**Kick-off: contact ultrasonic inspection drone**

Our inspection customers measure wall thickness on tanks, stacks and hulls from scaffolding or ropes. They want a battery multirotor that flies up, presses an ultrasonic probe on the wall and sends the reading down. We expect to build 25 a year. It is a premium product, but dedicated tools must stay few.

**It has to carry and fit**
- The customer's thickness gauge: 208 x 122 x 46 mm, about 0.8 kg, own battery, two coaxial sockets in front, a serial socket behind.
- Its 5 MHz transducer: 11 mm across, 22 mm long.
- 1.7 kg of instruments in all, the gauge included.

**Targets**
- Body level while it presses. The transducer must sit square to the wall, on water-based gel, with 5 to 12 N.
- Contact point at least 200 mm ahead of everything else on the craft.
- The pilot sees the spot before contact and gets picture and reading live.
- 6.3 kg with batteries and without instruments; 8.0 kg at take-off.
- 8 minutes of flight, at about 1,200 W in hover.
- Each battery pack under 100 Wh, so that crews can take it on an airliner.
- Standing ready for take-off: at most 1,000 mm wide, 1,300 mm long and 380 mm high.
- Survives a landing at 0.5 m/s with 0.5 m/s of sideways drift, caught by one foot.
- Outdoor work in dry weather, with dust and loose paint about.

**About us**
We are a small aircraft workshop that works in metal and plastics and assembles by hand. We do not lay up carbon composite. Wear parts must be replaceable in the field with hand tools.

---

**What pressing on a wall asks of a flying machine**

At 8 kg the craft weighs 78.5 N. An ordinary multirotor pushes by leaning. For 11 N it leans atan(11 / 78.5) = 8 degrees, and a probe 0.7 m ahead of the centre then moves by about 97 mm and no longer meets the wall squarely. So the body must stay level while the thrust turns.

The other load cases are full thrust, which I estimate at 23 N a rotor, and the drifting landing, which I estimate at 140 N sideways on one foot. Both still need a test.

**Turning the thrust without carrying the servos**

Tilting each rotor pod about one axis needs only four servos, but a pod then pushes in one plane only. I want every pod to aim both ways.

A gimbal in series does that, but the first servo must swing the second. An 82 g servo at 187 mm adds 0.15 N m and takes its leads through a moving joint. I choose a spherical five-bar linkage. Two curved arms swing about crossed axes through the pod's centre, both driven from the body. Each arm tip carries a free-turning tube, and the two tubes meet in a scissor hinge on the motors' axis. All axes meet at one point, so thrust puts no torque on the servos.

The arms travel 45 degrees each way in flight and 90 for folding. Screw stops hold each tube to 92 degrees, so a folded pod cannot turn over.

**Rotors inside a sphere**

Each pod has two counter-rotating 12.5 inch propellers back to back, the upper with two blades and the lower with three. The tips reach 158.75 mm out and 53 mm up, so they stay in a sphere of about 168 mm. The arm's inner wall comes no nearer than 187 - 17.5 = 169.5 mm. A 14 inch blade (178 mm) would strike it. With pod centres 235 mm from the middle in X and Y, the tube ends make the craft 900 mm wide.

**Torque: needed and available**

- *Arm.* The 81 g shell, at about 0.13 m, needs 0.10 N m. Tube and tip fittings need about as much. The servo is rated at 1 N m and peaks at 3. At its full 460 degrees a second, 45 degrees takes 0.1 s; the torque to reach that speed, against the unequal rotors' gyroscopic pull, must still be worked out.
- *Arm root.* The arm hangs on the servo's horn and idler alone. Full thrust makes 23 x 0.196 = 4.5 N m, a couple of about 115 N between the cheeks. I accept servos as wear parts, but one that fails in flight could drop the craft on someone. The arm must therefore turn on bearings of its own in the body, sized for this couple, with the servo only driving it; that adds mass, and it must still be shown that they fit in the 196 - 22.5 - 168 = 5.5 mm between the horn screws' heads and the rotors' sphere. A servo that goes limp still frees its pod, so nobody may stand below the craft in flight. Whether three pods can land it must be worked out; if not, the servos need brakes.
- *Arm tip.* Two 6702 bearings stand 36 mm apart: 23 x 187 / 36 + 23 / 2 = 131 N on the worse one.
- *Rotor.* Hover takes 1,200 / 8 = 150 W a motor. At 0.3 N m and 9,000 rpm the shaft gives 283 W.

**An arm that we can make**

The arm is a 35 x 32 mm box bent to a radius of 167 mm. In a bent tube the inner wall must shorten by 17.5 / 167 = 10.5%, and a thin flat buckles. A 1.5 mm wall might bend, but its section is 184 mm2 against 100, which adds 0.56 kg over eight arms.

Instead, two channels are pressed from 0.8 mm 6061-T4 sheet and welded along the inner and outer walls. The closed section carries the 4.5 N m at 4,500 / (2 x 1,056 x 0.8) = 2.7 MPa. Holes for bearing cups and root sleeves are reamed after welding. The lower half of one hand and the upper half of the other are the same pressing, so two die sets make all four pieces. Even so, the dies must be paid for by 250 arms a year, two spare ones a craft included.

**A body of two plates**

Top and bottom are 1.5 mm phenolic laminate, routed from sheet and held 28.5 mm apart, the servo's own height. Printed PA12 side walls carry shear between them and cool the speed controllers through slots. Gussets on these walls hold the eight inner spacers. The packs hang on four of them; the gauge stands on two more and on the front bulkhead.

The legs are bought 18 x 16 mm carbon tube, bonded 36 mm deep in milled aluminium sockets. The side load bends a socket's boss to 140 x 250 / 332 = 105 MPa, and its flange to an estimated 220. A one-piece milled bulkhead above each socket passes the leg's moment to both plates in their own planes.

**Reaching the wall and staying square**

A carbon boom of the same tube, 326 mm long, puts the contact ring 235 mm ahead of the front arm tips. Thirty newtons across the ring, 464 mm from the bulkhead, bend the aluminium bush in its root to 13,900 / 262 = 53 MPa.

A rigid probe would pass every wobble of the hover to the transducer. Mine slides against a spring of 0.486 N/mm, compressed 12 mm when fitted. The 102 mm ring lands after 10 mm more, so only the spring presses the probe: 5.8 N at first touch, 10.7 N with the ring down. A force sensor behind the ring feels how the head leans.

The stainless nose holds the transducer 0.3 mm off the wall. A 3 bar pump feeds gel in at the top of the face, and the air leaves at the bottom. A small camera on the probe housing looks between two spokes of the ring.

**Power, leads and hoses**

One pack with enough energy would break the 100 Wh limit, so two packs of 22.8 V and 4.35 Ah (99.2 Wh) work in parallel. They ride in a printed cassette that hangs on four studs. Their keyed plugs are the isolator.

Motor phases leave the belly, hang in a loop and enter the arm root. They run through the arm to a plug inside the tube, and waves in the arm give the length that the turning tube winds up. Coaxial leads, sensor and camera leads and the gel hose share the boom, whose end fittings have a 12 mm bore.

Servos, motors, force sensor, pump, radio and computers are bought.

**How we make the rest**

At 25 a year, complex plastic pieces are laser-sintered in PA12 without tools. Round fittings are turned; straps, hubs, leg sockets and bulkheads are milled; cheeks and hub caps are laser-cut.

**Assembly and service**

The bottom plate takes spacers, walls, bulkheads and electronics first, then legs, boom and head. Arms are built and wired on the bench, then set on the plate with their servos. The top plate closes the body after every lead inside it is plugged. Pods, gauge, propellers and cassette follow.

With its straps unbolted and the liner out, a motor unplugs at the tube's mouth. The tube then comes out once its stop screw, end plug, outer collar and grommet are removed and the motor leads, unsoldered from their plug at the body, are drawn out. With the force sensor unplugged and the camera unclipped, three screws free the ring, and with it the spring and probe.

**Check against the brief**

- Contact force 5 to 12 N: to be tested. The spring alone gives 5.8 to 10.7 N, and hose and leads add drag, which must stay below 12 - 10.7 = 1.3 N, or the spring must change. Filling the gel film lifts the nose by an estimated 2 N, so gel is dosed with the ring down.
- Body level and probe square: the linkage allows it; to be tested in flight.
- Reach 200 mm: met, 235 mm with the ring on the wall.
- Spot seen before contact: not shown. The probe camera needs a lens that takes in the spot, 15.5 mm off its axis.
- Live picture and reading: to be tested.
- Size: met, 900 x 1,145 x 336 mm against 1,000 x 1,300 x 380.
- Gauge and transducer: both fit as drawn, with 0.3 mm round the gauge and an 11.05 mm seat for the transducer; real ones must be measured. The cradle is meant for 1.7 kg; to be tested. Mounts for the 0.9 kg beyond the gauge aren't drawn yet.
- 6.3 kg: missed. The parts add up to about 6.4 kg before wiring, the missing instrument mounts and the arms' own bearings. All must be weighed and the excess taken out, first with smaller servos, since the arms' weight takes only about 0.2 of their 1 N m, if a test shows that they still swing the arms fast enough, then with lighter cells, if they keep 99.2 Wh a pack and still give the 205 A of full thrust (8 x 24 for the motors, 13 for all else).
- 8.0 kg at take-off: missed with full payload, at 8.1 kg plus wires, mounts and arm bearings. The same saving must cure it.
- 1,200 W: to be tested; 8 minutes: missed. Four fifths of 198 Wh gives 1,200 W for 7.9 minutes, so the extra mass probably costs flight time at full load. Mass must fall until hover takes 158.4 x 60 / 8 = 1,188 W at most.
- Packs under 100 Wh: met, 99.2 Wh.
- Landing: to be tested. Straight down, I expect the phenolic plates to give out first, near 1 m/s; with drift, socket flanges and bulkheads have little margin, and must be thickened if the measured side load exceeds 140 N.
- Dry weather and dust: to be tested, since the servos are not sealed; if dust gets in, they need sealed outputs.
- Field replacement of wear parts: met for servos and motors, which come out by screws and plugs. The probe's nose wears too, but is bonded to its carrier, with a crimped hose: missed until a spare carrier set and a reusable clamp join the kit. Bearings must be drifted out and set again with retaining compound, and those of the tubes also need the motor leads unsoldered. Crews therefore carry them ready set: each craft comes with spares for one pod, a left and a right arm, both wired, and two eye straps. These change by screws and plugs but cost more, and with them the need is met for the bearings of tubes and pods. For the arms' own bearings it is missed: their housings must be designed to change in the same way, and a spare one must then join the kit.
- Cost: not costed. Dedicated tools are few: two die sets for the arms, the largest item, and jigs for arms and boom.

One limit rests on software. The straps of a pod meet if both its arms go 65 degrees the same way, so the controller stops them at 60.

The arms' own bearings, with their housings, the mounts for the other instruments, the probe camera's lens, the reusable hose clamp and the saving of mass are not yet in the model that follows, and they hold up its release.

design.py (build123d, millimetres) builds the pieces and their assembly, and ends with product, the parts list, where each made piece names the folder of its shop programs. Its other words: bodies: what moves as one, the first standing still; joins: how the copies of a body hold; joints: a tree, each at 0 in the pose drawn; stops: copies that meet at the end of a range; loops: pins that close a linkage; springs: their two ends; cables: drawn only; order: each copy with the way it comes from, and how far; show: about six seconds of the product at work; yearly: how many are made in a year; spec: the ratings, loads, sizes and flows of such a product; drives: what moves each axis; tools: tool points with their payload; balances: it walks, flies, swims or balances. Part 1 of 4:

FILE: design.py
"""Contact ultrasonic inspection drone.

Four coaxial rotor pods are each aimed by a spherical five-bar linkage: two curved arms, swung by servos about
crossed axes through the pod's centre, carry two free-turning tubes that meet in a scissor hinge on the motors' axis.
The boom points to -Y. Heights are measured from the body's middle plane unless they say otherwise.
"""

from math import cos, radians, sin, tan

from build123d import *


# Layout
DECK = 269  # floor to the plane of all tilt axes
POD = 235  # body centre to a pod's centre, along X and along Y
ROOT_Y = 39  # lobe's centre line to the middle of a servo and its arm
SWING = 90  # arm travel each way: 45 in flight, the rest to fold, with one arm of a pod up and the other down
TUBE_SWING = 92  # between a tube's stops, each way
SKETCHED = (Align.CENTER, Align.CENTER, Align.MIN)
HANGING = (Align.CENTER, Align.CENTER, Align.MAX)

# Screws: pitch, clearance hole, hexagon socket
PITCH = {2: 0.4, 2.5: 0.45, 3: 0.5}
CLEAR = {2: 2.4, 2.5: 2.9, 3: 3.4}
BUTTON = {2.5: (4.7, 1.4, 1.5), 3: (5.7, 1.65, 2)}
CAP = {2: (3.8, 2, 1.5), 2.5: (4.5, 2.5, 2), 3: (5.5, 3, 2.5)}
NUT = {2.5: (5, 2, 2.75), 3: (5.5, 2.4, 4)}
SUNK_D, SUNK_H = 6.72, 1.86  # ISO 10642 M3 head
NUT_ROOF, NUT_WAY = 2.5, 8  # the plastic that a captive nut bears on, and the depth of its screw's hole

# Tilt servo: 28.5 x 46.5 x 34 case, horn and idler with M2 holes on a 16 circle
SERVO_L, SERVO_D, SERVO_H, SERVO_NOSE = 46.5, 34, 28.5, 11.25
SERVO_EDGE_HOLES = [(-4, -6), (-4, 6)]
SERVO_FACE_HOLES = [(-32, -11), (-32, 11)]
SERVO_THREAD = 5
HORN_D, HORN_T, HORN_PROUD, HORN_BOSS, HORN_PCD = 20.5, 4, 2, 8, 16
HORN_HOLE_COUNT, HORN_ANGLES = 8, (0, 135, 225)  # the angles of those that have a screw
HORN_FACE = SERVO_D / 2 + HORN_PROUD

# Body; a lobe runs along its own +x
HALF = SERVO_H / 2
PLATE_T = 1.5
SKIN = HALF + PLATE_T
BAY, BAY_R = 196, 140  # centre and radius of the concave edge
LOBE_END, LOBE_TIP = 221, 236
NOTCH_X, NOTCH_Y = 199.5, 14.5
BULKHEAD_X, BULKHEAD_T, BULKHEAD_W, BULKHEAD_SCREW_Y = (196.5, 218), 6, 43.6, 18
BULKHEAD_WAIST, BULKHEAD_GAP, BULKHEAD_THREAD = 28, 7, 6.5
BULKHEAD_SPAN = BULKHEAD_X[1] - BULKHEAD_X[0]
BULKHEAD_WEB, BULKHEAD_CORNER = 4, 5.5  # the two webs that join its walls, and the corners of the window between them
WALL_R, WALL_T, WALL_TAB = 138, 3.5, 209
WEB_T, VENT_D, VENT_STEP = 1.2, 16, 9
SLOT_W, SLOT_H, SLOT_STEP, SLOT_COUNT = 1.7, 24, 1.5, 27
END_POST, MID_POST, INNER_POST = (195.3, 52.3), (94.2, 94.2), (70.5, 27)
WALL_POSTS, GUSSET_POSTS = [END_POST, MID_POST, END_POST[::-1]], [INNER_POST, INNER_POST[::-1]]
POST_BOSS_D, GUSSET_T, GUSSET_LOW, GUSSET_HIGH = 8.4, 2.4, 10, 24
SPACER_D, SPACER_THREAD = 5, 7.5
TIE_SLOT, TIE_HOLE, SPARE_HOLE = (111.5, 25), (111.5, 35), (70.5, 16)
NOTCH_HOLES, NOTCH_HOLE_D = (202, 207, 212), 2
GROMMET_AT, GROMMET_HOLE = (186, 41), 12
LEAD_HOLE_AT, LEAD_HOLE_D = (0, 50), 12  # for the receivers' and the gauge's leads

# Legs and boom: 18 x 16 carbon tube
POLE_D, POLE_BORE, POLE_SEAT = 18, 16, 18.1
LEG_X, LEG_L = 216, 240
SOCKET_T, SOCKET_FLOOR, SOCKET_D, SOCKET_HOLE, SOCKET_BLEND = 3.5, 2.5, 20.5, 12, 8.5
SOCKET_H = SOCKET_FLOOR + 2 * POLE_D
FOOT_D, FOOT_H, FOOT_SOLE = 21.5, 42, 3
LEG_END = DECK - SKIN - SOCKET_FLOOR - LEG_L  # above the floor; the hollow foot under it cushions a landing
BUSH_D, BUSH_BORE, BUSH_L, BUSH_FLANGE, BUSH_FLANGE_D, BUSH_TAIL, BUSH_MOUTH, BUSH_FLARE = 15.85, 12, 36, 2, 21, 28.5, 15, 2
POCKET_D, POCKET_DEPTH = 3.1, 1.2  # for the ends of the boom's set screws
BOOM_START, BOOM_END = BULKHEAD_X[1] + BULKHEAD_T / 2 + BUSH_FLANGE, 549
BOOM_MOUTH = BOOM_START - BUSH_FLANGE - BUSH_TAIL
TIP_HEAD, TIP_L, TIP_SCREW, SPIGOT_MOUTH, SPIGOT_FLARE = 11, 20, 5, 14.4, 6

# Arm; its origin lies on the servo's axis
ARM_W, ARM_H, ARM_EDGE, ARM_WALL = 35, 32, 4, 0.8
ARM_START, ARM_BEND, ARM_REACH, ARM_OVER = 17.5, 167, 187, 17.5
ARM_RISE = POD - ROOT_Y
SEAM_GAP, CAP_GLUE = 0.2, 0.1  # the root gap of the welds between its halves, and the glue line under the end cap's rim
CAP_T, CAP_FLOOR, CAP_SPIGOT, CAP_WALL, GLUE = 1.5, 0.8, 5, 1, 0.2
ROOT_FLOOR, ROOT_ANGLE, ROOT_BOSS_D, ROOT_WEB, ROOT_WAY = 1.2, 7.5, 8.2, 4, 14
SLEEVE_D, SLEEVE_SEAT, SLEEVE_THREAD, REAMED = 5, 5.3, 8, 0.03
WIRE_HOLE_X, WIRE_HOLE_D, WIRE_BORE = 28.5, 10, 7
CHEEK_T, CHEEK_NOSE, CHEEK_H, CHEEK_END = 1.5, 12.5, 27, 40.5
CHEEK_X, CHEEK_Z = (22, 35), 9
CHEEK_SCREWS = [(x, s * CHEEK_Z) for x in CHEEK_X for s in (-1, 1)]

# Tilt tube and its bearings; distances from the pod's centre
TUBE_D, TUBE_BORE, TUBE_DRILLED, JOURNAL_D = 16, 13, 14, 15
BEARING_D, BEARING_W, TIGHT = 21, 4, 0.01  # 6702
CUP_D, CUP_FLANGE_D, CUP_FLANGE_T, CUP_GLUE, CUP_L, CUP_LIP = 23, 24.5, 2.4, 0.1, 6, 19.4
CUP_SEAT, COLLAR_BORE, JOURNAL_TURNED, PIN_HOLE = BEARING_D - TIGHT, JOURNAL_D + 0.05, JOURNAL_D - 0.01, 2.6
COLLAR_D, COLLAR_L, COLLAR_NOSE, COLLAR_SCREW = 21, 6.5, 16.8, 3.5
CUP_FACE = ARM_W / 2 + CUP_GLUE + CUP_FLANGE_T  # the cups are drawn out to the collars before their glue sets
TUBE_START, TUBE_END = 30, ARM_REACH + CUP_FACE + COLLAR_L
JOURNAL_START = ARM_REACH - CUP_FACE - COLLAR_L
TUBE_STEP, PLUG_T = JOURNAL_START - 4, 1.5
TUBE_WINDOW, STOP_AT, STOP_D, STOP_L, STOP_LUG = ARM_REACH - 2, ARM_REACH + 10, 3, 20, 4
STOP_HOLE, STOP_ACCESS, PLUG_L, PLUG_BORE = 3.1, 4.5, 20.5, 8
LINER_L, LINER_WALL, LINER_WEB, POD_PLUG_AT, POD_PLUG_D, POD_PLUG_L = 22, 0.9, 4.5, 68, 10, 22

# Pod
STRAP_W, STRAP_START, STRAP_END, STRAP_IN, STRAP_OUT, STRAP_BOLTS = 14, 22, 54, 5, 10, (37, 48)
PAD_D, PAD_IN, PAD_OUT, PAD_END = 35, 10.5, 14, 28
PIVOT_D, PIVOT_OD, PIVOT_W, PIVOT_Z, PIVOT_SHOULDER = 6, 13, 5, 4, 8  # 686
EYE_D, EYE_LIP, EYE_SEAT = 22, 11.5, PIVOT_OD - TIGHT
MOTOR_D, MOTOR_BASE, MOTOR_BELL, MOTOR_H, MOTOR_SHAFT, MOTOR_TOP = 35.5, 5, 24, 31.7, 4, 19
MOTOR_HOLES = [(r * cos(radians(a)), r * sin(radians(a))) for r, a in ((9.5, 45), (12.5, 135), (9.5, 225), (12.5, 315))]
HUB_HOLES = [(0, -6), (0, 6)]
HUB_Z = PAD_OUT + MOTOR_H
HUB_BOSS_D, HUB_BOSS_H, HUB_T, HUB_D, HUB_ARM_W, BLADE_AT, BLADE_ROOT = 17, 3.3, 2, 20, 12, 22.5, 4
HUB_WINDOW_AT, HUB_WINDOW_D = 14, 5.5
BLADE_Z = HUB_BOSS_H + HUB_T + BLADE_ROOT / 2
# radius, leading edge, trailing edge, thickness, pitch angle: a 12.5 x 4.3 inch blade
BLADE = [(29, 5.5, -5.5, 3.6, 0), (37, 9, -8, 3.4, 10), (48, 12.5, -16, 3, 17), (64, 14, -20.5, 2.8, 15), (88, 14.5, -16, 2.4, 11), (120, 13, -9, 1.9, 8), (148, 9.5, -4, 1.4, 7), (158.75, 5.5, -3, 1, 6)]
# pod: name, upper and lower blade angle, upper rotor's hand (1 is anticlockwise from above)
ROTORS = [("rear right", 89, 62, -1), ("rear left", -13, 32, 1), ("front left", -54, 88, -1), ("front right", -47, -21, 1)]

# Probe head; its pieces run along their own +z, forward from the force sensor's front face
HEAD_Y, SENSOR_D, SENSOR_L, SENSOR_BORE = -587, 45, 21, 12
HEAD_SCREW_R, HEAD_ANGLES, KEY_WAY = 18.5, (97, 217, 337), 3.2
HEAD_SCREWS = [(HEAD_SCREW_R * cos(radians(a)), HEAD_SCREW_R * sin(radians(a))) for a in HEAD_ANGLES]
HEAD_FLANGE, HEAD_LOBE_W, HEAD_SOCKET_D, HEAD_SOCKET_L = 4, 9, 23, 39
PINCH_Z, PINCH_Y, PINCH_W, PINCH_D, PINCH_SLIT = -54, -12.3, 10, 7, 1.5
LOCK_Z, LOCK_SEAT = HEAD_Y + BOOM_END + TIP_SCREW, 11.2  # the screw in the socket's side
HOUSING_D, CARRIER_ROOM = 25, 21.6
SPRING_SEAT, SPRING_ROOM, BARREL_FLANGE = 18, 19.4, 1.5
RING_D, RING_T, RING_W, RING_FRONT, SPOKES, SPOKE_ANGLE, SPOKE_W, HUB_START, HUB_END = 102, 3.5, 9, 98, 5, 49, 6.5, 66, 77
STROKE, CARRIER_Z, CARRIER_FLANGE, CARRIER_FLANGE_D, CARRIER_D, CARRIER_L = 12, 54, 4, 21, 17.5, 46.5
CARRIER_BORE, CARRIER_FLOOR, CARRIER_WAY, CARRIER_SCREW, CARRIER_FLAT = 16, 30.5, 9, 38, 9.5
NOSE_SPIGOT, NOSE_FIT, NOSE_CONE, NOSE_L, NOSE_TIP, NOSE_EDGE = 2, CARRIER_BORE - 0.04, 4.5, 7.5, 13, 0.15
NOSE_GALLERY, NOSE_THROAT, NOSE_LIP, NOSE_LAND = 14.6, 11.9, 11.1, 1.2
NOSE_INSIDE = [(NOSE_GALLERY, -NOSE_SPIGOT), (NOSE_GALLERY, 1), (NOSE_THROAT, NOSE_CONE - 0.5), (NOSE_THROAT, NOSE_L - NOSE_LAND - 0.4), (NOSE_LIP, NOSE_L - NOSE_LAND), (NOSE_LIP, NOSE_L)]
GEL_FILM, FLUTE_D, FLUTE_AT, FLUTE_L = 0.3, 3, 4.4, 2
GEL_AT, GEL_D, HOSE_D = 6.9, 2.1, 6
NOZZLE_D, NOZZLE_WALL, NOZZLE_L, NOZZLE_R, NOZZLE_ANGLE, NOZZLE_SLANT, NOZZLE_TAIL = 2, 0.2, 26, 10, 15, 10, 6
BARB_D, BARB_ROOT, BARB_STEP, BARB_L, BARB_COLLAR, BARB_SEAT, BARB_BORE = 4.8, 4, 2.5, 13, 2, 5, 1.6  # for a hose of 4 mm bore
PROBE_D, PROBE_SEAT_D, PROBE_L, PROBE_STUB, PROBE_PLUG_L = 11, 11.05, 22, 4, 12
SPRING_OD, SPRING_WIRE, SPRING_COILS, SPRING_FREE = 18.5, 1.1, 5, 48
SPRING_L = CARRIER_Z - SPRING_SEAT
PROBE_TIP = CARRIER_Z + CARRIER_L + NOSE_L
PROBE_FACE = PROBE_TIP - GEL_FILM
CARRIER_SHOULDER = PROBE_FACE - PROBE_L - CARRIER_Z
PROBE_LEAD = PROBE_TIP - RING_FRONT  # the ring lands before the stroke ends, so that only the spring presses the probe
SCOPE_D, SCOPE_L, SCOPE_ANGLE, SCOPE_AT, SCOPE_LENS = 5.5, 24, 236, 15.5, 74  # the probe's camera, low on the housing's left
SCOPE_JAW, SCOPE_MOUTH, SCOPE_CLIP_L, SCOPE_STOP = 1, 4.9, 10, 1.5

# Gauge, cradle and fairing
GAUGE_FRONT, GAUGE_WAIST, GAUGE_END, GAUGE_W, GAUGE_LOW_W, KEYPAD_W = -206, -106, 2, 122, 114, 97
GAUGE_NOSE_W, GAUGE_LOW_NOSE_W = 109, 78
GAUGE_BASE, GAUGE_SEAM, GAUGE_TOP, KEYPAD_TOP = 21, 42, 67, 59.5
GAUGE_LOW_FRONT, GAUGE_SCREWS, GAUGE_SOCKETS = -201, [(-34.5, 30), (34.5, 30)], [(-7, 33), (7, 33)]
COAX_ELBOW, COAX_DROP, DATA_Z, DATA_PLUG_L = 7.5, 12, 30, 18  # the gauge's plugs
SCREEN_Y, SCREEN_W, SCREEN_L = -153, 78, 60
CRADLE_WALL, CRADLE_FLOOR, CRADLE_SEAT, CRADLE_STOP_Y = 2.3, 18, 19.25, -12
CRADLE_FEET = [(s * x, y) for x, y in ((BULKHEAD_SCREW_Y, -BULKHEAD_X[0]), (INNER_POST[1], -INNER_POST[0])) for s in (-1, 1)]
FAIRING_POSTS, FAIRING_SEAT, FAIRING_LUG, FAIRING_WALL = [(-20, 18), (20, 18)], 40, (57, -55, 33), 1.8
FAIRING_PLAN = [(55, -103), (57, -78), (65, -52), (74, -30), (80, -3), (73, 31), (60, 55), (43, 72), (27, 79)]
FAIRING_ROOF = [(-105, 52, 57), (0, 52, 54), (82, 26, 51)]  # y, half width of the flat, its height
FAIRING_SKIRT = [(-105, 23), (-50, 28), (-10, 38), (45, 40), (85, 44)]

# Packs and tray
PACK_L, PACK_W, PACK_H, PACK_X, PACK_TOP, PACK_EDGE = 144, 58, 48, 30.5, -25, 6
HOOP_Y, HOOP_L, HOOP_T, TRAY_T, PLAY = 60, 24, 2, 2.5, 0.3
PACK_ROOM, END_PLAY, FOAM = 2.5, 2, (40, 20)  # for a pack that is oversize or has swollen
FLOOR_T, EAR_T, RAIL_T, RAIL_H, RIB_T, HEAD_ROOM = 2.6, 4, 2.5, 18, 3, 2
STUD_NECK, STUD_HEAD, STUD_T, STUD_L, KEY_SLIDE = 6, 10, 1.5, EAR_T + PLAY, 9
TRAY_PINS, TRAY_KEY, TRAY_PIN_D = [(s * INNER_POST[0], -13) for s in (-1, 1)], (57, -INNER_POST[1]), 5
CORD_D, CORD_Y = 3, (-6, 14)
PACK_SOCKET, PACK_SOCKET_SCREW, PACK_POLES, PACK_PLUG_END = (21, -100), 16, 10, 24

# Electrics
BOARD_T, BOARD_GAP, BOARD_CORNER = 1.6, 5, 3
BOARD_Z = -HALF + BOARD_GAP
POWER_SIZE, POWER_HOLES = 120, [(x, y) for x in (-53, 53) for y in (-53, 53)]
ESC_PADS = [(54, 33), (54, 42)]  # plus and minus on the power board
SERVO_PLUG, SIGNAL_PLUG = (54, 9), (54, 22.5)
PACK_PLUS, PACK_MINUS = (2.9, -15), (18.5, -15)
POWER_LINKS = {"controller": (1, 43), "arming": (-16.5, 43), "computer": (43, 0), "payload": (0, -43)}
PAYLOAD_Y, PAYLOAD_W, PAYLOAD_L = -141, 50, 56
PAYLOAD_HOLES = [(x, y) for x in (-20.5, 20.5) for y in (-23.5, 23.5)]
PAYLOAD_PLUGS = {"supply": (0, 22), "force": (-6, -22), "gauge": (8, -12), "pump": (-16, 6), "range": (-17, -11), "computer": (17, 11)}
ESC_AT, ESC_SIZE = (139, 41), (42, 22, 9)
JOINER_AT, JOINER_TOP, JOINER_L = (190, 46), -29, 30
# bought modules: centre, size, and for those under the belly the pitch of their two M2.5 holes
CONTROLLER, COMPUTER, RADIO = ((0, 118), (38, 55, 16)), ((150, 0), (65, 30, 14)), ((-135, 0), (50, 30, 13))
RECEIVER, DAMPER_T, CARD_WINDOW = ((21, 50), (28, 28, 11)), 3, (26, 14)
VIDEO_Y, VIDEO_SOCKET = 9.5, (5, 4.5, 7)  # keyed four-pole sockets beside the main one of computer and radio
PUMP, FLOW = ((-104, 50), (32, 36, 28), 20), ((0, 158), (30, 18, 5.5), 22)
BELLY_HOLE, BELLY_THREAD = 8.5, 4.5  # every lead's plug passes this hole
PUMP_INLET_X, PUMP_OUTLET_Y, PORT_D, PORT_L = 6, 12, 9, 6
COMPASS_Z, COMPASS_L, COMPASS_HOLE = -140, 18, (0, 210.5)
# the two forward sights: height of the middle, size, and how far each looks down
CAMERA, RANGER = (-29, (19, 16, 19), 0), (-48, (19, 20, 14), 5)
SIGHT_Y, SIGHT_SCREW, SIGHT_THREAD, SIGHT_LEAD, SIGHT_HOLE, BRACKET_T, BRACKET_COLLAR = -239, 7, 3.5, (4, -4), (20, -178), 2, 11.5
SADDLE_AT, SADDLE_SCREW, SADDLE_W, SADDLE_JAW, SADDLE_MOUTH = (-159, 0), 21, 16, 2.2, 25
GEL_TANK_D, GEL_TANK_L, GEL_TANK_Z, GEL_SPIGOT = 28, 62, -35, 10

# Arming button, on the top plate behind the fairing
ARMING_AT, ARMING_D, ARMING_H, ARMING_BUSH, ARMING_BUSH_L = (22, 88), 15, 19, 10, 6


def turned(points, quarter):
    """Plan points turned by a number of right angles."""
    for _ in range(quarter):
        points = [(-y, x) for x, y in points]
    return points


def both_sides(x, y):
    return [(-x, y), (x, y)]


def all_round(*points):
    """Each plan point on both sides of all four lobes."""
    return [p for k in range(4) for x, y in points for p in turned([(x, y)] if x == y else [(x, y), (x, -y)], k)]


def unit_holes(unit):
    (x, y), _, pitch = unit
    return [(x - pitch / 2, y), (x + pitch / 2, y)]


def aim(at, way):
    """A place whose z axis points along way."""
    return Location(Plane(origin=at, z_dir=way))


SERVO_POINTS = all_round(*[(POD + x, ROOT_Y + y) for x, y in SERVO_EDGE_HOLES])
BULKHEAD_POINTS = all_round(*[(x, BULKHEAD_SCREW_Y) for x in BULKHEAD_X])
BULKHEAD_HOLES = [p for s in (-1, 1) for p in both_sides(BULKHEAD_SCREW_Y, s * BULKHEAD_SPAN / 2)]
SPACER_POINTS = all_round(END_POST, MID_POST, INNER_POST)
TRAY_POINTS = [(sx * INNER_POST[0], sy * INNER_POST[1]) for sx in (-1, 1) for sy in (-1, 1)]
BOARD_POINTS = POWER_HOLES + [(x, PAYLOAD_Y + y) for x, y in PAYLOAD_HOLES]
BELLY_POINTS = [p for unit in (PUMP, FLOW) for p in unit_holes(unit)]
PUMP_OUTLET = (PUMP[0][0], PUMP[0][1] + PUMP_OUTLET_Y)
SADDLE_POINTS = [(SADDLE_AT[0], SADDLE_AT[1] + s * SADDLE_SCREW) for s in (-1, 1)]
PACK_SOCKETS = both_sides(*PACK_SOCKET)
PACK_SEATS = [Pos(x, y) * Rot(0, 0, 180 * (x < 0)) for x, y in PACK_SOCKETS]  # the left one is turned round: both have plus inboard
PACK_SOCKET_POINTS = [(x + s * PACK_SOCKET_SCREW, y) for x, y in PACK_SOCKETS for s in (-1, 1)]


# ---------------------------------------------------------------- body


def plate_outline(notched):
    """Four lobes between four concave bays."""
    edge = BAY - BAY_R
    tip = [(LOBE_END, 23), (LOBE_TIP, 28), (LOBE_TIP, 50), (BAY, edge)]
    half = [(NOTCH_X, NOTCH_Y), (LOBE_END, NOTCH_Y), *tip] if notched else tip
    lobe = [(x, -y) for x, y in reversed(half)] + half
    with BuildSketch() as outline:
        with BuildLine():
            for k in range(4):
                Polyline(*turned(lobe, k))
                RadiusArc(*turned([(BAY, edge), (edge, BAY)], k), BAY_R)
        make_face()
        fillet([v for v in outline.vertices() if max(abs(v.X), abs(v.Y)) > LOBE_TIP - 1], 4)
        fillet([v for v in outline.vertices() if BAY + 1 < max(abs(v.X), abs(v.Y)) < LOBE_END + 0.1], 1.6)
        with Locations(*SERVO_POINTS, *BULKHEAD_POINTS, *SPACER_POINTS):
            Circle(CLEAR[2.5] / 2, mode=Mode.SUBTRACT)
    return outline.sketch


def make_top_plate():
    with BuildPart() as plate:
        with BuildSketch():
            add(plate_outline(True))
            with PolarLocations(0, 4), Locations(*[(TIE_SLOT[0], s * TIE_SLOT[1]) for s in (-1, 1)]):
                SlotOverall(12, 5, rotation=90, mode=Mode.SUBTRACT)
            for points, d in ((all_round(TIE_HOLE) + both_sides(*SPARE_HOLE), 2.5), (all_round(*[(x, BULKHEAD_SCREW_Y) for x in NOTCH_HOLES]), NOTCH_HOLE_D), ([LEAD_HOLE_AT], LEAD_HOLE_D), ([ARMING_AT], ARMING_BUSH + 0.2)):
                with Locations(*points):
                    Circle(d / 2, mode=Mode.SUBTRACT)
        extrude(amount=PLATE_T)
    return plate.part


def pack_profile(grow):
    """Section of the pack plugs: the minus end, toward +x, has its corners cut off as a key."""
    with BuildSketch() as profile:
        Rectangle(24, 12)
        chamfer(profile.vertices().group_by(Axis.X)[-1], 3.5)
        fillet(profile.vertices(), 2)
        if grow:
            offset(amount=grow)
    return profile.sketch


def make_bottom_plate():
    lead_holes = [PUMP[0], FLOW[0], COMPASS_HOLE, *both_sides(*SIGHT_HOLE)]
    with BuildPart() as plate:
        with BuildSketch():
            add(plate_outline(False))
            for points, d in ((all_round(GROMMET_AT), GROMMET_HOLE), (BOARD_POINTS + [(0, -BULKHEAD_X[0])], CLEAR[3]), (TRAY_PINS, TRAY_PIN_D + 2 * PLAY), (BELLY_POINTS + SADDLE_POINTS + PACK_SOCKET_POINTS, CLEAR[2.5]),
                              (lead_holes, BELLY_HOLE), ([PUMP_OUTLET], PORT_D + 1)):
                with Locations(*points):
                    Circle(d / 2, mode=Mode.SUBTRACT)
            with Locations(*PACK_SEATS):
                add(pack_profile(0.2), mode=Mode.SUBTRACT)
            with Locations((TRAY_KEY[0], TRAY_KEY[1] + KEY_SLIDE / 2)):
                SlotCenterToCenter(KEY_SLIDE, TRAY_PIN_D + 4 * PLAY, rotation=90, mode=Mode.SUBTRACT)  # takes the cassette's key
            with Locations(COMPUTER[0]):
                RectangleRounded(*CARD_WINDOW, 3, mode=Mode.SUBTRACT)  # way to the memory card and the data socket
        extrude(amount=PLATE_T)
    return plate.part


def make_side_wall():
    with BuildPart() as wall:
        with BuildSketch():
            with Locations((BAY, BAY)):
                Circle(WALL_R + WALL_T)
                Circle(WALL_R, mode=Mode.SUBTRACT)
            Rectangle(BAY, BAY, align=Align.MIN, mode=Mode.INTERSECT)
            face, front = ROOT_Y + SERVO_D / 2, BAY - WALL_R
            tab = [(BAY - 1, face), (WALL_TAB, face), (WALL_TAB, face + 0.8), (WALL_TAB - 2, front), (BAY - 1, front)]
            Polygon(*tab, align=None)  # lies on the servo's face
            Polygon(*[(y, x) for x, y in reversed(tab)], align=None)
            with Locations(*WALL_POSTS):
                Circle(POST_BOSS_D / 2)
                Circle(SPACER_D / 2 + GLUE, mode=Mode.SUBTRACT)
        extrude(amount=HALF, both=True)
        angles = [225 + side * (3 + SLOT_STEP * k) for side in (-1, 1) for k in range(SLOT_COUNT)]
        with Locations(*[Pos(BAY, BAY) * Rot(0, 0, a) * Pos(WALL_R, 0) for a in angles]):
            Box(3 * WALL_T, SLOT_W, SLOT_H, mode=Mode.SUBTRACT)  # cooling slots
            Box(3, SLOT_W, SERVO_H, mode=Mode.SUBTRACT)
        with BuildSketch():  # web behind the ribs, which carries the shear between the plates
            with Locations((BAY, BAY)):
                Circle(WALL_R + WALL_T + WEB_T)
                Circle(WALL_R + WALL_T, mode=Mode.SUBTRACT)
            Rectangle(BAY, BAY, align=Align.MIN, mode=Mode.INTERSECT)
            with Locations(*WALL_POSTS):
                Circle(SPACER_D / 2 + 1, mode=Mode.SUBTRACT)
        extrude(amount=HALF, both=True)
        with Locations(*[Pos(BAY, BAY) * Rot(0, 0, 225 + side * VENT_STEP * k) * aim((WALL_R + WALL_T - 0.5, 0, 0), (1, 0, 0)) for side in (-1, 1) for k in range(1, 5)]):
            Cylinder(VENT_D / 2, 2 * WEB_T, align=SKETCHED, mode=Mode.SUBTRACT)
        for post in GUSSET_POSTS:  # gussets carry the inner spacers, and with them packs and gauge; the leads lie over their low ends
            foot, run = Vector(*post, -HALF), Vector(MID_POST) - Vector(post)
            with BuildSketch(Plane(foot, x_dir=run, z_dir=run.cross(Axis.Z.direction))):
                Polygon((0, 0), (run.length, 0), (run.length, GUSSET_HIGH), (POST_BOSS_D / 2, GUSSET_LOW), (0, GUSSET_LOW), align=None)
            extrude(amount=GUSSET_T / 2, both=True)
            with Locations(foot):
                Cylinder(POST_BOSS_D / 2, GUSSET_LOW, align=SKETCHED)
        with Locations(MID_POST, *GUSSET_POSTS):
            Hole(SPACER_D / 2 + GLUE)
        for x, z in SERVO_FACE_HOLES:
            with Locations(aim((POD + x, front, z), (0, 1, 0)), aim((front, POD + x, z), (1, 0, 0))):
                Hole(CLEAR[2.5] / 2, 3)
    return wall.part


def make_spacer():
    with BuildPart() as spacer:
        Cylinder(SPACER_D / 2, SERVO_H)
        chamfer(spacer.edges().filter_by(GeomType.CIRCLE), 0.3)
        with Locations(Pos(0, 0, HALF), Pos(0, 0, -HALF) * Rot(180, 0, 0)):
            Hole(1.25, SPACER_THREAD)
            Hole(1.025, SPACER_THREAD + 1.5)
    return spacer.part


def make_bulkhead():
    """Ties the plates together between two servos; the tail of the boom's bush passes through the front one. Two low webs join its two walls,
    so that a leg's moment reaches the plates as a pull and a push in their own planes. The bore runs along z, and +y is up."""
    length, between = BULKHEAD_SPAN + BULKHEAD_T, BULKHEAD_SPAN - BULKHEAD_T
    with BuildPart() as bulkhead:
        with BuildSketch():
            Rectangle(BULKHEAD_W, SERVO_H)
            with GridLocations(BULKHEAD_W, 0, 2, 1):
                SlotOverall(BULKHEAD_W - BULKHEAD_WAIST, BULKHEAD_GAP, mode=Mode.SUBTRACT)
            Circle(POLE_SEAT / 2, mode=Mode.SUBTRACT)
        extrude(amount=length / 2, both=True)
        chamfer([e for e in bulkhead.edges().filter_by(GeomType.CIRCLE) if e.radius > POLE_D / 2], 0.3)
        with Locations((0, -BULKHEAD_GAP / 2, 0)):
            Box(BULKHEAD_W, SERVO_H, between, align=(Align.CENTER, Align.MIN, Align.CENTER), mode=Mode.SUBTRACT)
        with BuildSketch(Plane.XZ):
            RectangleRounded(BULKHEAD_W - 2 * BULKHEAD_WEB, between, BULKHEAD_CORNER)
        extrude(amount=HALF, mode=Mode.SUBTRACT)
        with Locations(*[aim((x, s * HALF, z), (0, s, 0)) for x, z in BULKHEAD_HOLES for s in (-1, 1)]):
            Hole(1.25, BULKHEAD_THREAD)
            Hole(1.025, BULKHEAD_THREAD + 1.5)
        with Locations(*[aim((0, s * HALF, s * BULKHEAD_SPAN / 2), (0, s, 0)) for s in (-1, 1)]):
            Hole(1.5, HALF)  # the boom's set screws: from above in the outer wall, from below in the inner
    return bulkhead.part


def make_leg_socket():
    """Stands on its flange; the origin lies on the leg's axis. The leg is bonded two diameters deep."""
    x0, x1 = BULKHEAD_X[0] - BULKHEAD_T / 2 - LEG_X, BULKHEAD_X[1] + BULKHEAD_T / 2 - LEG_X
    bore = POLE_SEAT
    with BuildPart() as socket:
        with BuildSketch() as flange:
            with Locations(((x0 + x1) / 2, 0)):
                RectangleRounded(x1 - x0, BULKHEAD_W, 3)
            Circle(SOCKET_D / 2 + 1)
            fillet([v for v in flange.vertices() if abs(v.X - x1) < 0.01 and abs(v.Y) < SOCKET_D / 2 + 1], SOCKET_BLEND)
            with Locations(*[(x - LEG_X, s * BULKHEAD_SCREW_Y) for x in BULKHEAD_X for s in (-1, 1)]):
                Circle(CLEAR[2.5] / 2, mode=Mode.SUBTRACT)
            with Locations((BULKHEAD_X[0] - LEG_X, 0)):
                Circle(CLEAR[3] / 2, mode=Mode.SUBTRACT)  # way to the boom's lower set screw
        extrude(amount=SOCKET_T)
        Cylinder(SOCKET_D / 2, SOCKET_H, align=SKETCHED)
        add(turned_part((0, SOCKET_FLOOR), (bore, SOCKET_FLOOR), (bore, SOCKET_H - 0.4), (bore + 0.8, SOCKET_H), (0, SOCKET_H)), mode=Mode.SUBTRACT)
        Hole(SOCKET_HOLE / 2)
    return socket.part


def pole(length):
    with BuildPart() as tube:
        with BuildSketch():
            Circle(POLE_D / 2)
            Circle(POLE_BORE / 2, mode=Mode.SUBTRACT)
        extrude(amount=length)
    return tube.part


def make_leg():
    return pole(LEG_L)


def make_boom():
    return pole(BOOM_END - BOOM_START)


BUSH_POCKETS = [(side, x - BOOM_START) for side, x in zip((-1, 1), BULKHEAD_X)]


def boom_spigot(length):
    """The part of a fitting that is bonded in the boom, as (diameter, z) corners from its shoulder round to its bore, which is flared for the sliding hose."""
    return [(BUSH_D, 0), (BUSH_D, length - 0.4), (BUSH_D - 0.8, length), (SPIGOT_MOUTH, length), (BUSH_BORE, length - SPIGOT_FLARE)]


def make_boom_bush():
    """The boom's root. Its flange passes the wall's push to the front bulkhead, and its tail lies in both of its walls; the two set screws
    end in its pockets, so that it can neither turn nor pull out. Hose and cables enter over a flared mouth."""
    end = -BUSH_FLANGE - BUSH_TAIL
    with BuildPart() as bush:
        add(turned_part((BUSH_BORE, end + BUSH_FLARE), (BUSH_MOUTH, end), (POLE_D - 1, end), (POLE_D, end + 0.5), (POLE_D, -BUSH_FLANGE), (BUSH_FLANGE_D, -BUSH_FLANGE), (BUSH_FLANGE_D, -0.5),
                        (BUSH_FLANGE_D - 1, 0), *boom_spigot(BUSH_L)))
        with Locations(*[aim((0, side * (POLE_D / 2 - POCKET_DEPTH), z), (0, side, 0)) for side, z in BUSH_POCKETS]):
            Cylinder(POCKET_D / 2, 2 * POCKET_DEPTH, align=SKETCHED, mode=Mode.SUBTRACT)
    return bush.part


def make_boom_tip():
    """Backs the boom's wall under the head's clamp, and takes the screw that clocks the head. It is bonded in a jig, square to the root's pockets."""
    with BuildPart() as tip:
        add(turned_part((BUSH_BORE, 0.5 - TIP_HEAD), (BUSH_BORE + 1, -TIP_HEAD), (POLE_D - 1, -TIP_HEAD), (POLE_D, 0.5 - TIP_HEAD), (POLE_D, 0), *boom_spigot(TIP_L)))
        with Locations(aim((POLE_D / 2, 0, -TIP_SCREW), (1, 0, 0))):
            Hole(1.25, POLE_D / 2)
    return tip.part


def make_foot():
    with BuildPart() as foot:
        Cylinder(FOOT_D / 2, FOOT_H, align=SKETCHED)
        fillet(foot.edges().sort_by(Axis.Z)[0], 2.5)
        fillet(foot.edges().sort_by(Axis.Z)[-1], 1)
        with Locations((0, 0, FOOT_H)):
            CounterBoreHole(POLE_BORE / 2 - 1, POLE_D / 2 - 0.25, FOOT_H - LEG_END, FOOT_H - FOOT_SOLE)
    return foot.part


# ---------------------------------------------------------------- arm

HORN_HOLES = [(HORN_PCD / 2 * cos(radians(a)), HORN_PCD / 2 * sin(radians(a))) for a in HORN_ANGLES]
BEND_X = ARM_REACH - ARM_BEND


def make_servo_case():
    with BuildPart() as case:
        with BuildSketch(Plane.XZ):
            with Locations((SERVO_NOSE - SERVO_L / 2, 0)):
                RectangleRounded(SERVO_L, SERVO_H, 3.3)
            Circle(HORN_BOSS / 2 + 0.03, mode=Mode.SUBTRACT)
        extrude(amount=SERVO_D / 2, both=True)
        with Locations(*[aim((0, s * SERVO_D / 2, 0), (0, s, 0)) for s in (-1, 1)]):
            Hole(HORN_D / 2 + 0.2, HORN_T - HORN_PROUD + 0.1)
        with Locations(*[aim((x, y, s * HALF), (0, 0, s)) for x, y in SERVO_EDGE_HOLES for s in (-1, 1)], *[aim((x, SERVO_D / 2, z), (0, 1, 0)) for x, z in SERVO_FACE_HOLES]):
            Hole(1.25, SERVO_THREAD)
        with Locations((SERVO_NOSE - SERVO_L, -8, 0)):
            Box(8, 5, 12, mode=Mode.SUBTRACT)  # keyed four-pole socket
    return case.part


def make_servo_output():
    """Output shaft with the horn at one end and the idler at the other."""
    with BuildPart() as output:
        with BuildSketch(Plane.XZ):
            Circle(HORN_BOSS / 2)
        extrude(amount=HORN_FACE + CHEEK_T, both=True)
        for s in (-1, 1):
            with BuildSketch(Plane.XZ.offset(s * (HORN_FACE - HORN_T / 2))):
                Circle(HORN_D / 2)
                with PolarLocations(HORN_PCD / 2, HORN_HOLE_COUNT):
                    Circle(1, mode=Mode.SUBTRACT)
            extrude(amount=HORN_T / 2, both=True)
            with Locations(aim((0, s * (HORN_FACE + CHEEK_T), 0), (0, s, 0))):
                Hole(1.5, 1.5)
    return output.part


def make_cheek():
    with BuildPart() as cheek:
        with BuildSketch() as outline:
            with BuildLine():
                Polyline((0, -CHEEK_NOSE), (ARM_START, -CHEEK_H / 2), (CHEEK_END, -CHEEK_H / 2), (CHEEK_END, CHEEK_H / 2), (ARM_START, CHEEK_H / 2), (0, CHEEK_NOSE))
                ThreePointArc((0, CHEEK_NOSE), (-CHEEK_NOSE, 0), (0, -CHEEK_NOSE))
            make_face()
            fillet(outline.vertices().group_by(Axis.X)[-1], 2)
            Circle(HORN_BOSS / 2 + 0.15, mode=Mode.SUBTRACT)
            Polygon((0, 2), (-CHEEK_NOSE, 4.5), (-CHEEK_NOSE, -4.5), (0, -2), align=None, mode=Mode.SUBTRACT)  # open toward the servo's tail
            with PolarLocations(HORN_PCD / 2, HORN_HOLE_COUNT):
                Circle(CLEAR[2] / 2, mode=Mode.SUBTRACT)
            with Locations(*CHEEK_SCREWS):
                Circle(CLEAR[3] / 2, mode=Mode.SUBTRACT)
        extrude(amount=CHEEK_T)
    return cheek.part


def arm_path(extra=0):
    """The arm's centre line, run on by extra at both ends."""
    with BuildLine() as path:
        Line((ARM_START - extra, 0), (BEND_X, 0))
        RadiusArc((BEND_X, 0), (ARM_REACH, ARM_BEND), -ARM_BEND)
        Line((ARM_REACH, ARM_BEND), (ARM_REACH, ARM_RISE + ARM_OVER - CAP_GLUE + extra))
    return path.wire()


def arm_half(side, wired):
    """side: -1 or 1, the side of the arm's middle plane on which it lies; wired: the lower half, by which the motor wires enter.
    The thrust twists the arm, so the halves are welded along both seams, and both its ends are bonded shut."""
    path = arm_path()
    with BuildPart() as shell:
        with BuildSketch(Plane.YZ.offset(ARM_START)):
            RectangleRounded(ARM_W, ARM_H, ARM_EDGE)
            offset(amount=-ARM_WALL, mode=Mode.SUBTRACT)
            with Locations((0, -side * ARM_H / 2)):
                Rectangle(2 * ARM_W, ARM_H + SEAM_GAP, mode=Mode.SUBTRACT)
        sweep(path=path)
        with Locations(aim((ARM_REACH, ARM_RISE, 0), (1, 0, 0))):
            Cylinder((CUP_D + REAMED) / 2, 2 * ARM_W, mode=Mode.SUBTRACT)  # reamed through both walls after welding, so that the cups stand in line
        with Locations(*[aim((x, 0, side * CHEEK_Z), (0, 1, 0)) for x in CHEEK_X]):
            Cylinder((SLEEVE_D + REAMED) / 2, 2 * ARM_W, mode=Mode.SUBTRACT)
        if wired:
            with Locations((WIRE_HOLE_X, 0, side * ARM_H / 2)):
                Cylinder(WIRE_HOLE_D / 2, 4 * ARM_WALL, mode=Mode.SUBTRACT)
            with Locations((STOP_AT, ARM_RISE, side * ARM_H / 2)):
                Cylinder(STOP_ACCESS / 2, 4 * ARM_WALL, mode=Mode.SUBTRACT)  # the stop screw comes out here, with the tube turned to a stop
    return shell.part


def make_left_arm():
    return arm_half(-1, wired=True)


def make_left_arm_top():
    return arm_half(1, wired=False)


def make_right_arm():
    return arm_half(1, wired=True)


def make_right_arm_top():
    return arm_half(-1, wired=False)


def make_root_sleeve():
    """Crosses arm and root insert from cheek to cheek, so that the screws draw on solid metal."""
    with BuildPart() as sleeve:
        Cylinder(SLEEVE_D / 2, 2 * HORN_FACE)
        chamfer(sleeve.edges().filter_by(GeomType.CIRCLE), 0.3)
        Hole(1.25)
        with Locations(Pos(0, 0, HORN_FACE), Pos(0, 0, -HORN_FACE) * Rot(180, 0, 0)):
            Hole(1.5, SLEEVE_THREAD)
    return sleeve.part


SPIGOT_W, SPIGOT_H, SPIGOT_EDGE = ARM_W - 2 * (ARM_WALL + GLUE), ARM_H - 2 * (ARM_WALL + GLUE), ARM_EDGE - ARM_WALL - GLUE


def spigot(length, floor):
    """A cup that is bonded into an end of the arm; its floor lies on z = 0."""
    with BuildPart() as cup:
        with BuildSketch():
            RectangleRounded(SPIGOT_W, SPIGOT_H, SPIGOT_EDGE)
        extrude(amount=length)
        chamfer(cup.edges().group_by(Axis.Z)[-1], 0.4)
        with BuildSketch(Plane.XY.offset(floor)):
            RectangleRounded(SPIGOT_W - 2 * CAP_WALL, SPIGOT_H - 2 * CAP_WALL, SPIGOT_EDGE - CAP_WALL)
        extrude(amount=length, mode=Mode.SUBTRACT)
    return cup.part


def root_body(inset, start):
    """The room in the arm's root, less inset all round, from x = start into the bend."""
    with BuildPart() as body:
        with BuildSketch(Plane.YZ.offset(start)):
            RectangleRounded(SPIGOT_W - 2 * inset, SPIGOT_H - 2 * inset, SPIGOT_EDGE - inset)
        extrude(amount=BEND_X - start)
        revolve(body.faces().sort_by(Axis.X)[-1], Axis((BEND_X, ARM_BEND, 0), (0, 0, 1)), ROOT_ANGLE)
    return body.part


def make_root_insert():
    """A cup that lines the arm's root past both rows of sleeves, and is bonded to all four walls. Each sleeve is bonded
    in two of its bosses; the wires come in through a window and pass between them. Its origin is the arm's."""
    outside = root_body(0, ARM_START)
    with BuildPart() as insert:
        with BuildSketch(Plane.XZ):
            with Locations(*CHEEK_SCREWS):
                Circle(ROOT_BOSS_D / 2)
            with Locations(*[(x, z * (CHEEK_Z + ARM_H / 2) / (2 * CHEEK_Z)) for x, z in CHEEK_SCREWS]):
                Rectangle(ROOT_WEB, ARM_H / 2 - CHEEK_Z)
        extrude(amount=ARM_W / 2, both=True)
        Box(4 * CHEEK_END, ROOT_WAY, ARM_H, mode=Mode.SUBTRACT)
        add(outside, mode=Mode.INTERSECT)
        add(outside - root_body(CAP_WALL, ARM_START + ROOT_FLOOR))
        with Locations(*[aim((x, 0, z), (0, 1, 0)) for x, z in CHEEK_SCREWS]):
            Cylinder(SLEEVE_SEAT / 2, 2 * ARM_W, mode=Mode.SUBTRACT)
        with Locations((WIRE_HOLE_X, 0)):
            Hole(WIRE_HOLE_D / 2 + 1.5)
    return insert.part

def make_end_cap():
    """Keeps the tip's section square. Its two lugs reach into the arm, along -z, and meet the tube's stop screw."""
    lean, inner, outer = radians(TUBE_SWING - 90), JOURNAL_D / 2 + 1, SPIGOT_H / 2
    with BuildPart() as cap:
        with BuildSketch():
            RectangleRounded(ARM_W, ARM_H, ARM_EDGE)
        extrude(amount=CAP_T)
        fillet(cap.edges().group_by(Axis.Z)[-1], 0.8)
        add(spigot(CAP_SPIGOT, CAP_FLOOR), rotation=(180, 0, 0))
        with BuildSketch(Plane.YZ.offset(STOP_AT - ARM_REACH)):
            inner_end, outer_end = (STOP_D / 2 / cos(lean) + r * tan(lean) - ARM_OVER for r in (inner, outer))
            Polygon((inner, 0), (inner, inner_end), (outer, outer_end), (outer, 0), align=None)
            mirror(about=Plane.YZ)
        extrude(amount=STOP_LUG / 2, both=True)
    return cap.part


def turned_part(*profile):
    """A solid of revolution about z, from (diameter, z) corners."""
    with BuildPart() as part:
        with BuildSketch(Plane.XZ):
            Polygon(*[(d / 2, z) for d, z in profile], align=None)
        revolve(axis=Axis.Z)
    return part.part


def make_bearing_cup():
    return turned_part((CUP_SEAT + 0.6, 0), (CUP_FLANGE_D - 0.8, 0), (CUP_FLANGE_D, -0.4), (CUP_FLANGE_D, -CUP_FLANGE_T), (CUP_D, -CUP_FLANGE_T), (CUP_D, 0.4 - CUP_L),
                       (CUP_D - 0.8, -CUP_L), (CUP_LIP, -CUP_L), (CUP_LIP, -BEARING_W), (CUP_SEAT, -BEARING_W), (CUP_SEAT, -0.3))


def make_collar():
    """Its nose, at z = 0, bears on a bearing's inner ring."""
    bore = COLLAR_BORE
    with BuildPart() as collar:
        add(turned_part((bore, 0), (COLLAR_NOSE, 0), (COLLAR_NOSE, 0.5), (COLLAR_D, 0.5), (COLLAR_D, COLLAR_L - 0.5), (COLLAR_D - 1, COLLAR_L), (bore + 0.6, COLLAR_L), (bore, COLLAR_L - 0.3)))
        with Locations(aim((0, 0, COLLAR_SCREW), (0, 1, 0))):
            Cylinder(1.25, 2 * COLLAR_D, mode=Mode.SUBTRACT)
    return collar.part


COLLAR_HOLES = [ARM_REACH + s * (CUP_FACE + COLLAR_SCREW) for s in (-1, 1)]


def make_tilt_tube():
    """Along z, measured from the pod's centre. The wires enter by the window between the bearings; the stop screw stands beside it.
    With that screw, the outer collar and the grommet out, the tube draws out toward the pod, and the bearings can be drifted from their cups."""
    journal = JOURNAL_TURNED
    with BuildPart() as tube:
        add(turned_part((TUBE_DRILLED, TUBE_START), (TUBE_D, TUBE_START), (TUBE_D, JOURNAL_START), (journal, JOURNAL_START), (journal, TUBE_END - 0.3), (journal - 0.6, TUBE_END), (TUBE_BORE, TUBE_END),
                        (TUBE_BORE, TUBE_STEP + 0.3), (TUBE_DRILLED, TUBE_STEP)))
        with Locations(*[aim((0, 0, z), (1, 0, 0)) for z in STRAP_BOLTS]):
            Cylinder(PIN_HOLE / 2, 2 * TUBE_D, mode=Mode.SUBTRACT)
        with Locations(*[aim((0, 0, z), (0, 1, 0)) for z in COLLAR_HOLES]):
            Cylinder(PIN_HOLE / 2, 2 * TUBE_D, mode=Mode.SUBTRACT)
        with Locations(aim((0, 0, STOP_AT), (0, 1, 0))):
            Cylinder(STOP_HOLE / 2, 2 * TUBE_D, mode=Mode.SUBTRACT)
        with Locations(aim((0, 0, TUBE_WINDOW), (0, -1, 0))):
            Cylinder(WIRE_HOLE_D / 2, TUBE_D, align=SKETCHED, mode=Mode.SUBTRACT)
    return tube.part


def make_tube_grommet():
    """Drawn as it sits, curved round the tube's wall."""
    with BuildPart() as grommet:
        with Locations(aim((0, 0, 0), (0, -1, 0))):
            Cylinder(WIRE_HOLE_D / 2 + 1, TUBE_D, align=SKETCHED)
            Cylinder(WIRE_BORE / 2, TUBE_D, align=SKETCHED, mode=Mode.SUBTRACT)
        add(ring(TUBE_BORE - 2, JOURNAL_D + 2.4, -TUBE_D, TUBE_D), mode=Mode.INTERSECT)
        with BuildPart(mode=Mode.SUBTRACT):  # the groove
            add(ring(TUBE_BORE, JOURNAL_D, -TUBE_D, TUBE_D))
            with Locations(aim((0, 0, 0), (0, -1, 0))):
                Cylinder(WIRE_HOLE_D / 2, TUBE_D, align=SKETCHED, mode=Mode.SUBTRACT)
    return grommet.part


def make_tube_liner():
    """Sheathes the strap bolts and the tube's mouth, at z = 0. The motor's leads are pressed in through its slit."""
    d = TUBE_DRILLED - 2 * GLUE
    with BuildPart() as liner:
        add(turned_part((0, -1), (JOURNAL_D, -1), (JOURNAL_D, 0), (d, 0), (d, LINER_L - 0.4), (d - 0.8, LINER_L), (0, LINER_L)))
        with BuildSketch() as ways:
            Circle(d / 2 - LINER_WALL)
            Rectangle(d, LINER_WEB, mode=Mode.SUBTRACT)
            fillet(ways.vertices(), 0.8)
            with Locations((0, -d / 2)):
                Rectangle(2.2, 4)
        extrude(amount=LINER_L, both=True, mode=Mode.SUBTRACT)
        with Locations(*[aim((0, 0, z - TUBE_START), (1, 0, 0)) for z in STRAP_BOLTS]):
            Cylinder(PIN_HOLE / 2 + 0.1, 2 * TUBE_D, mode=Mode.SUBTRACT)
    return liner.part


def make_pod_plug():
    """Keyed three-pole plug and socket, mated. It is drawn out of the tube's mouth to change a motor."""
    with BuildPart() as plug:
        Cylinder(POD_PLUG_D / 2, POD_PLUG_L, align=SKETCHED)
        chamfer(plug.edges().filter_by(GeomType.CIRCLE), 0.8)
    return plug.part


def make_tube_plug():
    """Its slot holds the stop screw's lock nut, and the outer collar's screws reach into its groove. With it out, the wires in the window can be seen and reached."""
    d, groove, stop = TUBE_BORE - 2 * GLUE, COLLAR_HOLES[1] - TUBE_END, STOP_AT - TUBE_END
    flats, _, height = NUT[STOP_D]
    with BuildPart() as plug:
        add(turned_part((0, PLUG_T), (JOURNAL_D - 1, PLUG_T), (JOURNAL_D, PLUG_T - 0.5), (JOURNAL_D, 0), (d, 0), (d, groove + 1.4), (10.4, groove + 1.4), (10.4, groove - 1.4),
                        (d, groove - 1.4), (d, 0.5 - PLUG_L), (d - 1, -PLUG_L), (0, -PLUG_L)))
        Cylinder(PLUG_BORE / 2, -stop - flats, align=HANGING, mode=Mode.SUBTRACT)
        Cylinder(height / 2, PLUG_L, align=HANGING, mode=Mode.SUBTRACT)  # lets the powder out
        with BuildSketch(Plane.XZ), Locations((0, stop)):
            RegularPolygon((flats + GLUE) / 2, 6, major_radius=False, rotation=30)
            Rectangle(flats + GLUE, PLUG_L, align=(Align.CENTER, Align.MAX))
        extrude(amount=(height + GLUE) / 2, both=True, mode=Mode.SUBTRACT)
        with Locations(aim((0, 0, stop), (0, 1, 0))):
            Hole(CLEAR[STOP_D] / 2)
    return plug.part


# ---------------------------------------------------------------- pod


def saddle():
    """The part of a strap that is bolted on the tube."""
    with BuildPart() as block:
        with Locations(((STRAP_START + STRAP_END) / 2, 0, STRAP_IN)):
            Box(STRAP_END - STRAP_START, STRAP_W, STRAP_OUT - STRAP_IN, align=SKETCHED)
    return block.part


def strap_plan(d, end):
    """A round end of diameter d, blended into the strap's width."""
    with BuildSketch() as plan:
        Circle(d / 2)
        Rectangle(end, STRAP_W, align=(Align.MIN, Align.CENTER))
        fillet([v for v in plan.vertices() if 0 < v.X < d / 2 and abs(v.Y) > 1], 4)
    return plan.sketch


def make_motor_strap():
    """Carries a motor, and the stub on which the other tube's eye turns."""
    with BuildPart() as strap:
        with BuildSketch(Plane.XY.offset(PAD_IN)):
            add(strap_plan(PAD_D, PAD_END))
        extrude(amount=PAD_OUT - PAD_IN)
        add(saddle())
        with Locations(((STRAP_START + PAD_END) / 2, 0, STRAP_OUT)):
            Box(PAD_END - STRAP_START, STRAP_W, PAD_IN - STRAP_OUT, align=SKETCHED)
        with Locations(aim((STRAP_START, 0, 0), (1, 0, 0))):
            Cylinder(TUBE_D / 2, STRAP_END, align=SKETCHED, mode=Mode.SUBTRACT)
        add(turned_part((0, PIVOT_Z), (PIVOT_D - 0.6, PIVOT_Z), (PIVOT_D, PIVOT_Z + 0.3), (PIVOT_D, PIVOT_Z + PIVOT_W), (PIVOT_SHOULDER, PIVOT_Z + PIVOT_W), (PIVOT_SHOULDER, PAD_IN), (0, PAD_IN)))
        Hole(1.5)
        with Locations(*[(x, 0) for x in STRAP_BOLTS]):
            Hole(PIN_HOLE / 2)
        with Locations(*[Pos(x, y, PAD_IN) * Rot(180, 0, 0) for x, y in MOTOR_HOLES]):
            CounterSinkHole(CLEAR[3] / 2, SUNK_D / 2, PAD_OUT - PAD_IN, 90)
    return strap.part


def make_eye_strap():
    """Holds the bearing for the other tube's stub."""
    with BuildPart() as strap:
        with BuildSketch(Plane.XY.offset(PIVOT_Z)):
            add(strap_plan(EYE_D, STRAP_START))
        extrude(amount=STRAP_OUT - PIVOT_Z)
        add(saddle())
        with Locations(aim((TUBE_START, 0, 0), (1, 0, 0))):
            Cylinder(TUBE_D / 2, STRAP_END, align=SKETCHED, mode=Mode.SUBTRACT)
            Sphere(TUBE_D / 2, mode=Mode.SUBTRACT)  # the groove's run-out
        add(turned_part((0, PIVOT_Z), (EYE_SEAT + 0.6, PIVOT_Z), (EYE_SEAT, PIVOT_Z + 0.3), (EYE_SEAT, PIVOT_Z + PIVOT_W), (EYE_LIP, PIVOT_Z + PIVOT_W), (EYE_LIP, STRAP_OUT), (0, STRAP_OUT)), mode=Mode.SUBTRACT)
        with Locations(*[(x, 0) for x in STRAP_BOLTS]):
            Hole(PIN_HOLE / 2)
    return strap.part


def make_motor_base():
    with BuildPart() as base:
        add(turned_part((MOTOR_SHAFT + 0.06, 0), (MOTOR_D - 1.5, 0), (MOTOR_D - 0.5, 0.5), (MOTOR_D - 0.5, MOTOR_BASE - 0.3), (11, MOTOR_BASE - 0.3), (11, MOTOR_BELL), (MOTOR_SHAFT + 0.06, MOTOR_BELL)))
        with Locations((0, 0, 2.6)), PolarLocations(MOTOR_D / 2, 4):
            Box(6, 10, 2.4, mode=Mode.SUBTRACT)  # air inlets
        with Locations(*MOTOR_HOLES):
            Hole(1.5)
    return base.part


def make_motor_stator():
    with BuildPart() as stator:
        add(turned_part((11, 6.5), (26, 6.5), (26, 8), (28, 8), (28, 22), (26, 22), (26, 23.5), (11, 23.5)))
        with PolarLocations(12, 12):
            Box(8, 1.2, 2 * MOTOR_H, mode=Mode.SUBTRACT)
    return stator.part


def make_motor_bell():
    ribs = [(d, z + k * 2.4) for k in range(6) for d, z in ((MOTOR_D, 8), (MOTOR_D - 0.8, 8.4), (MOTOR_D, 8.8))]
    return turned_part((28.6, MOTOR_BASE), (MOTOR_D, MOTOR_BASE), *ribs, (MOTOR_D, MOTOR_BELL), (28.6, MOTOR_BELL))


def make_motor_cone():
    """The bell's vented end, with the shaft and the propeller's seat."""
    with BuildPart() as cone:
        add(turned_part((0, 1.5), (MOTOR_SHAFT, 1.5), (MOTOR_SHAFT, MOTOR_BELL + 0.1), (17, MOTOR_BELL + 0.1), (17, 28), (22, 28), (30, MOTOR_BELL), (MOTOR_D, MOTOR_BELL), (MOTOR_D, MOTOR_BELL + 1.5),
                        (25, MOTOR_H - 0.7), (MOTOR_TOP, MOTOR_H), (MOTOR_SHAFT, MOTOR_H), (MOTOR_SHAFT, MOTOR_H + 4.5), (MOTOR_SHAFT - 1, MOTOR_H + 5), (0, MOTOR_H + 5)))
        with BuildSketch(Plane.XY.offset(MOTOR_BELL + 0.5)):
            with PolarLocations(13.2, 8):
                RectangleRounded(6.4, 5.6, 2)
        extrude(amount=MOTOR_H, mode=Mode.SUBTRACT)
        with Locations(*[(x, y, MOTOR_H) for x, y in HUB_HOLES]):
            Hole(1.25, 6.5)
    return cone.part


def hub_plan(blades):
    with BuildSketch() as plan:
        Circle(HUB_D / 2)
        with PolarLocations(BLADE_AT / 2, blades):
            SlotCenterToCenter(BLADE_AT, HUB_ARM_W)
        fillet([v for v in plan.vertices() if abs(Vector(v).length - HUB_D / 2) < 0.01 and abs(v.Y) > 0.01], 3.5)
        Circle(MOTOR_SHAFT / 2, mode=Mode.SUBTRACT)
        with Locations(*HUB_HOLES):
            Circle(CLEAR[2.5] / 2, mode=Mode.SUBTRACT)
        with PolarLocations(BLADE_AT, blades):
            Circle(1.55, mode=Mode.SUBTRACT)
    return plan.sketch


def hub(blades):
    with BuildPart() as body:
        with BuildSketch():
            Circle(HUB_BOSS_D / 2)
            add(hub_plan(blades), mode=Mode.INTERSECT)
        extrude(amount=HUB_BOSS_H)
        with BuildSketch(Plane.XY.offset(HUB_BOSS_H)):
            add(hub_plan(blades))
        extrude(amount=HUB_T)
        Hole(MOTOR_SHAFT / 2 + 0.015)
    return body.part


def hub_cap(blades):
    with BuildPart() as cap:
        with BuildSketch():
            add(hub_plan(blades))
            if blades == 2:
                with Locations(*turned(HUB_HOLES, 1)):
                    Circle(CLEAR[2.5] / 2, mode=Mode.SUBTRACT)
                with PolarLocations(HUB_WINDOW_AT, blades):
                    Circle(HUB_WINDOW_D / 2, mode=Mode.SUBTRACT)
        extrude(amount=HUB_T)
    return cap.part


def make_twin_hub():
    return hub(2)


def make_triple_hub():
    return hub(3)


def make_twin_hub_cap():
    return hub_cap(2)


def make_triple_hub_cap():
    return hub_cap(3)


def make_blade(hand):
    """A folding blade along +x from the rotor's axis; hand 1 lifts when it turns anticlockwise."""
    with BuildPart() as blade:
        for r, lead, trail, thick, pitch in BLADE:
            with BuildSketch(Plane.YZ.offset(r).rotated((hand * pitch, 0, 0))):
                with BuildLine():
                    at = lambda along, up: (hand * (lead + along * (trail - lead)), up * thick)
                    Spline(at(1, 0.06), at(0.65, 0.42), at(0.3, 0.55), at(0.06, 0.3), at(0, 0), at(0.06, -0.28), at(0.3, -0.45), at(0.65, -0.3), at(1, -0.06))
                    Line(at(1, -0.06), at(1, 0.06))
                make_face()
        loft()
        with BuildSketch():
            with Locations((BLADE_AT + 1.5, 0)):
                RectangleRounded(15, HUB_ARM_W, 4)
            with Locations((BLADE_AT, 0)):
                Circle(1.5, mode=Mode.SUBTRACT)
        extrude(amount=BLADE_ROOT / 2, both=True)
    return blade.part


# ---------------------------------------------------------------- probe head

HEAD_BACK = -SENSOR_L - HEAD_FLANGE
LOOP_ANGLE, LOOP_Z = 55, 9.5  # where the force sensor's lead enters the housing
LEAD_HOLES = [Rot(0, 0, a) * aim((SENSOR_D / 2, 0, LOOP_Z), (1, 0, 0)) for a in (LOOP_ANGLE, SCOPE_ANGLE)]
SENSOR_SOCKET = Rot(0, 0, -75) * aim((SENSOR_D / 2, 0, -13), (1, 0, 0))
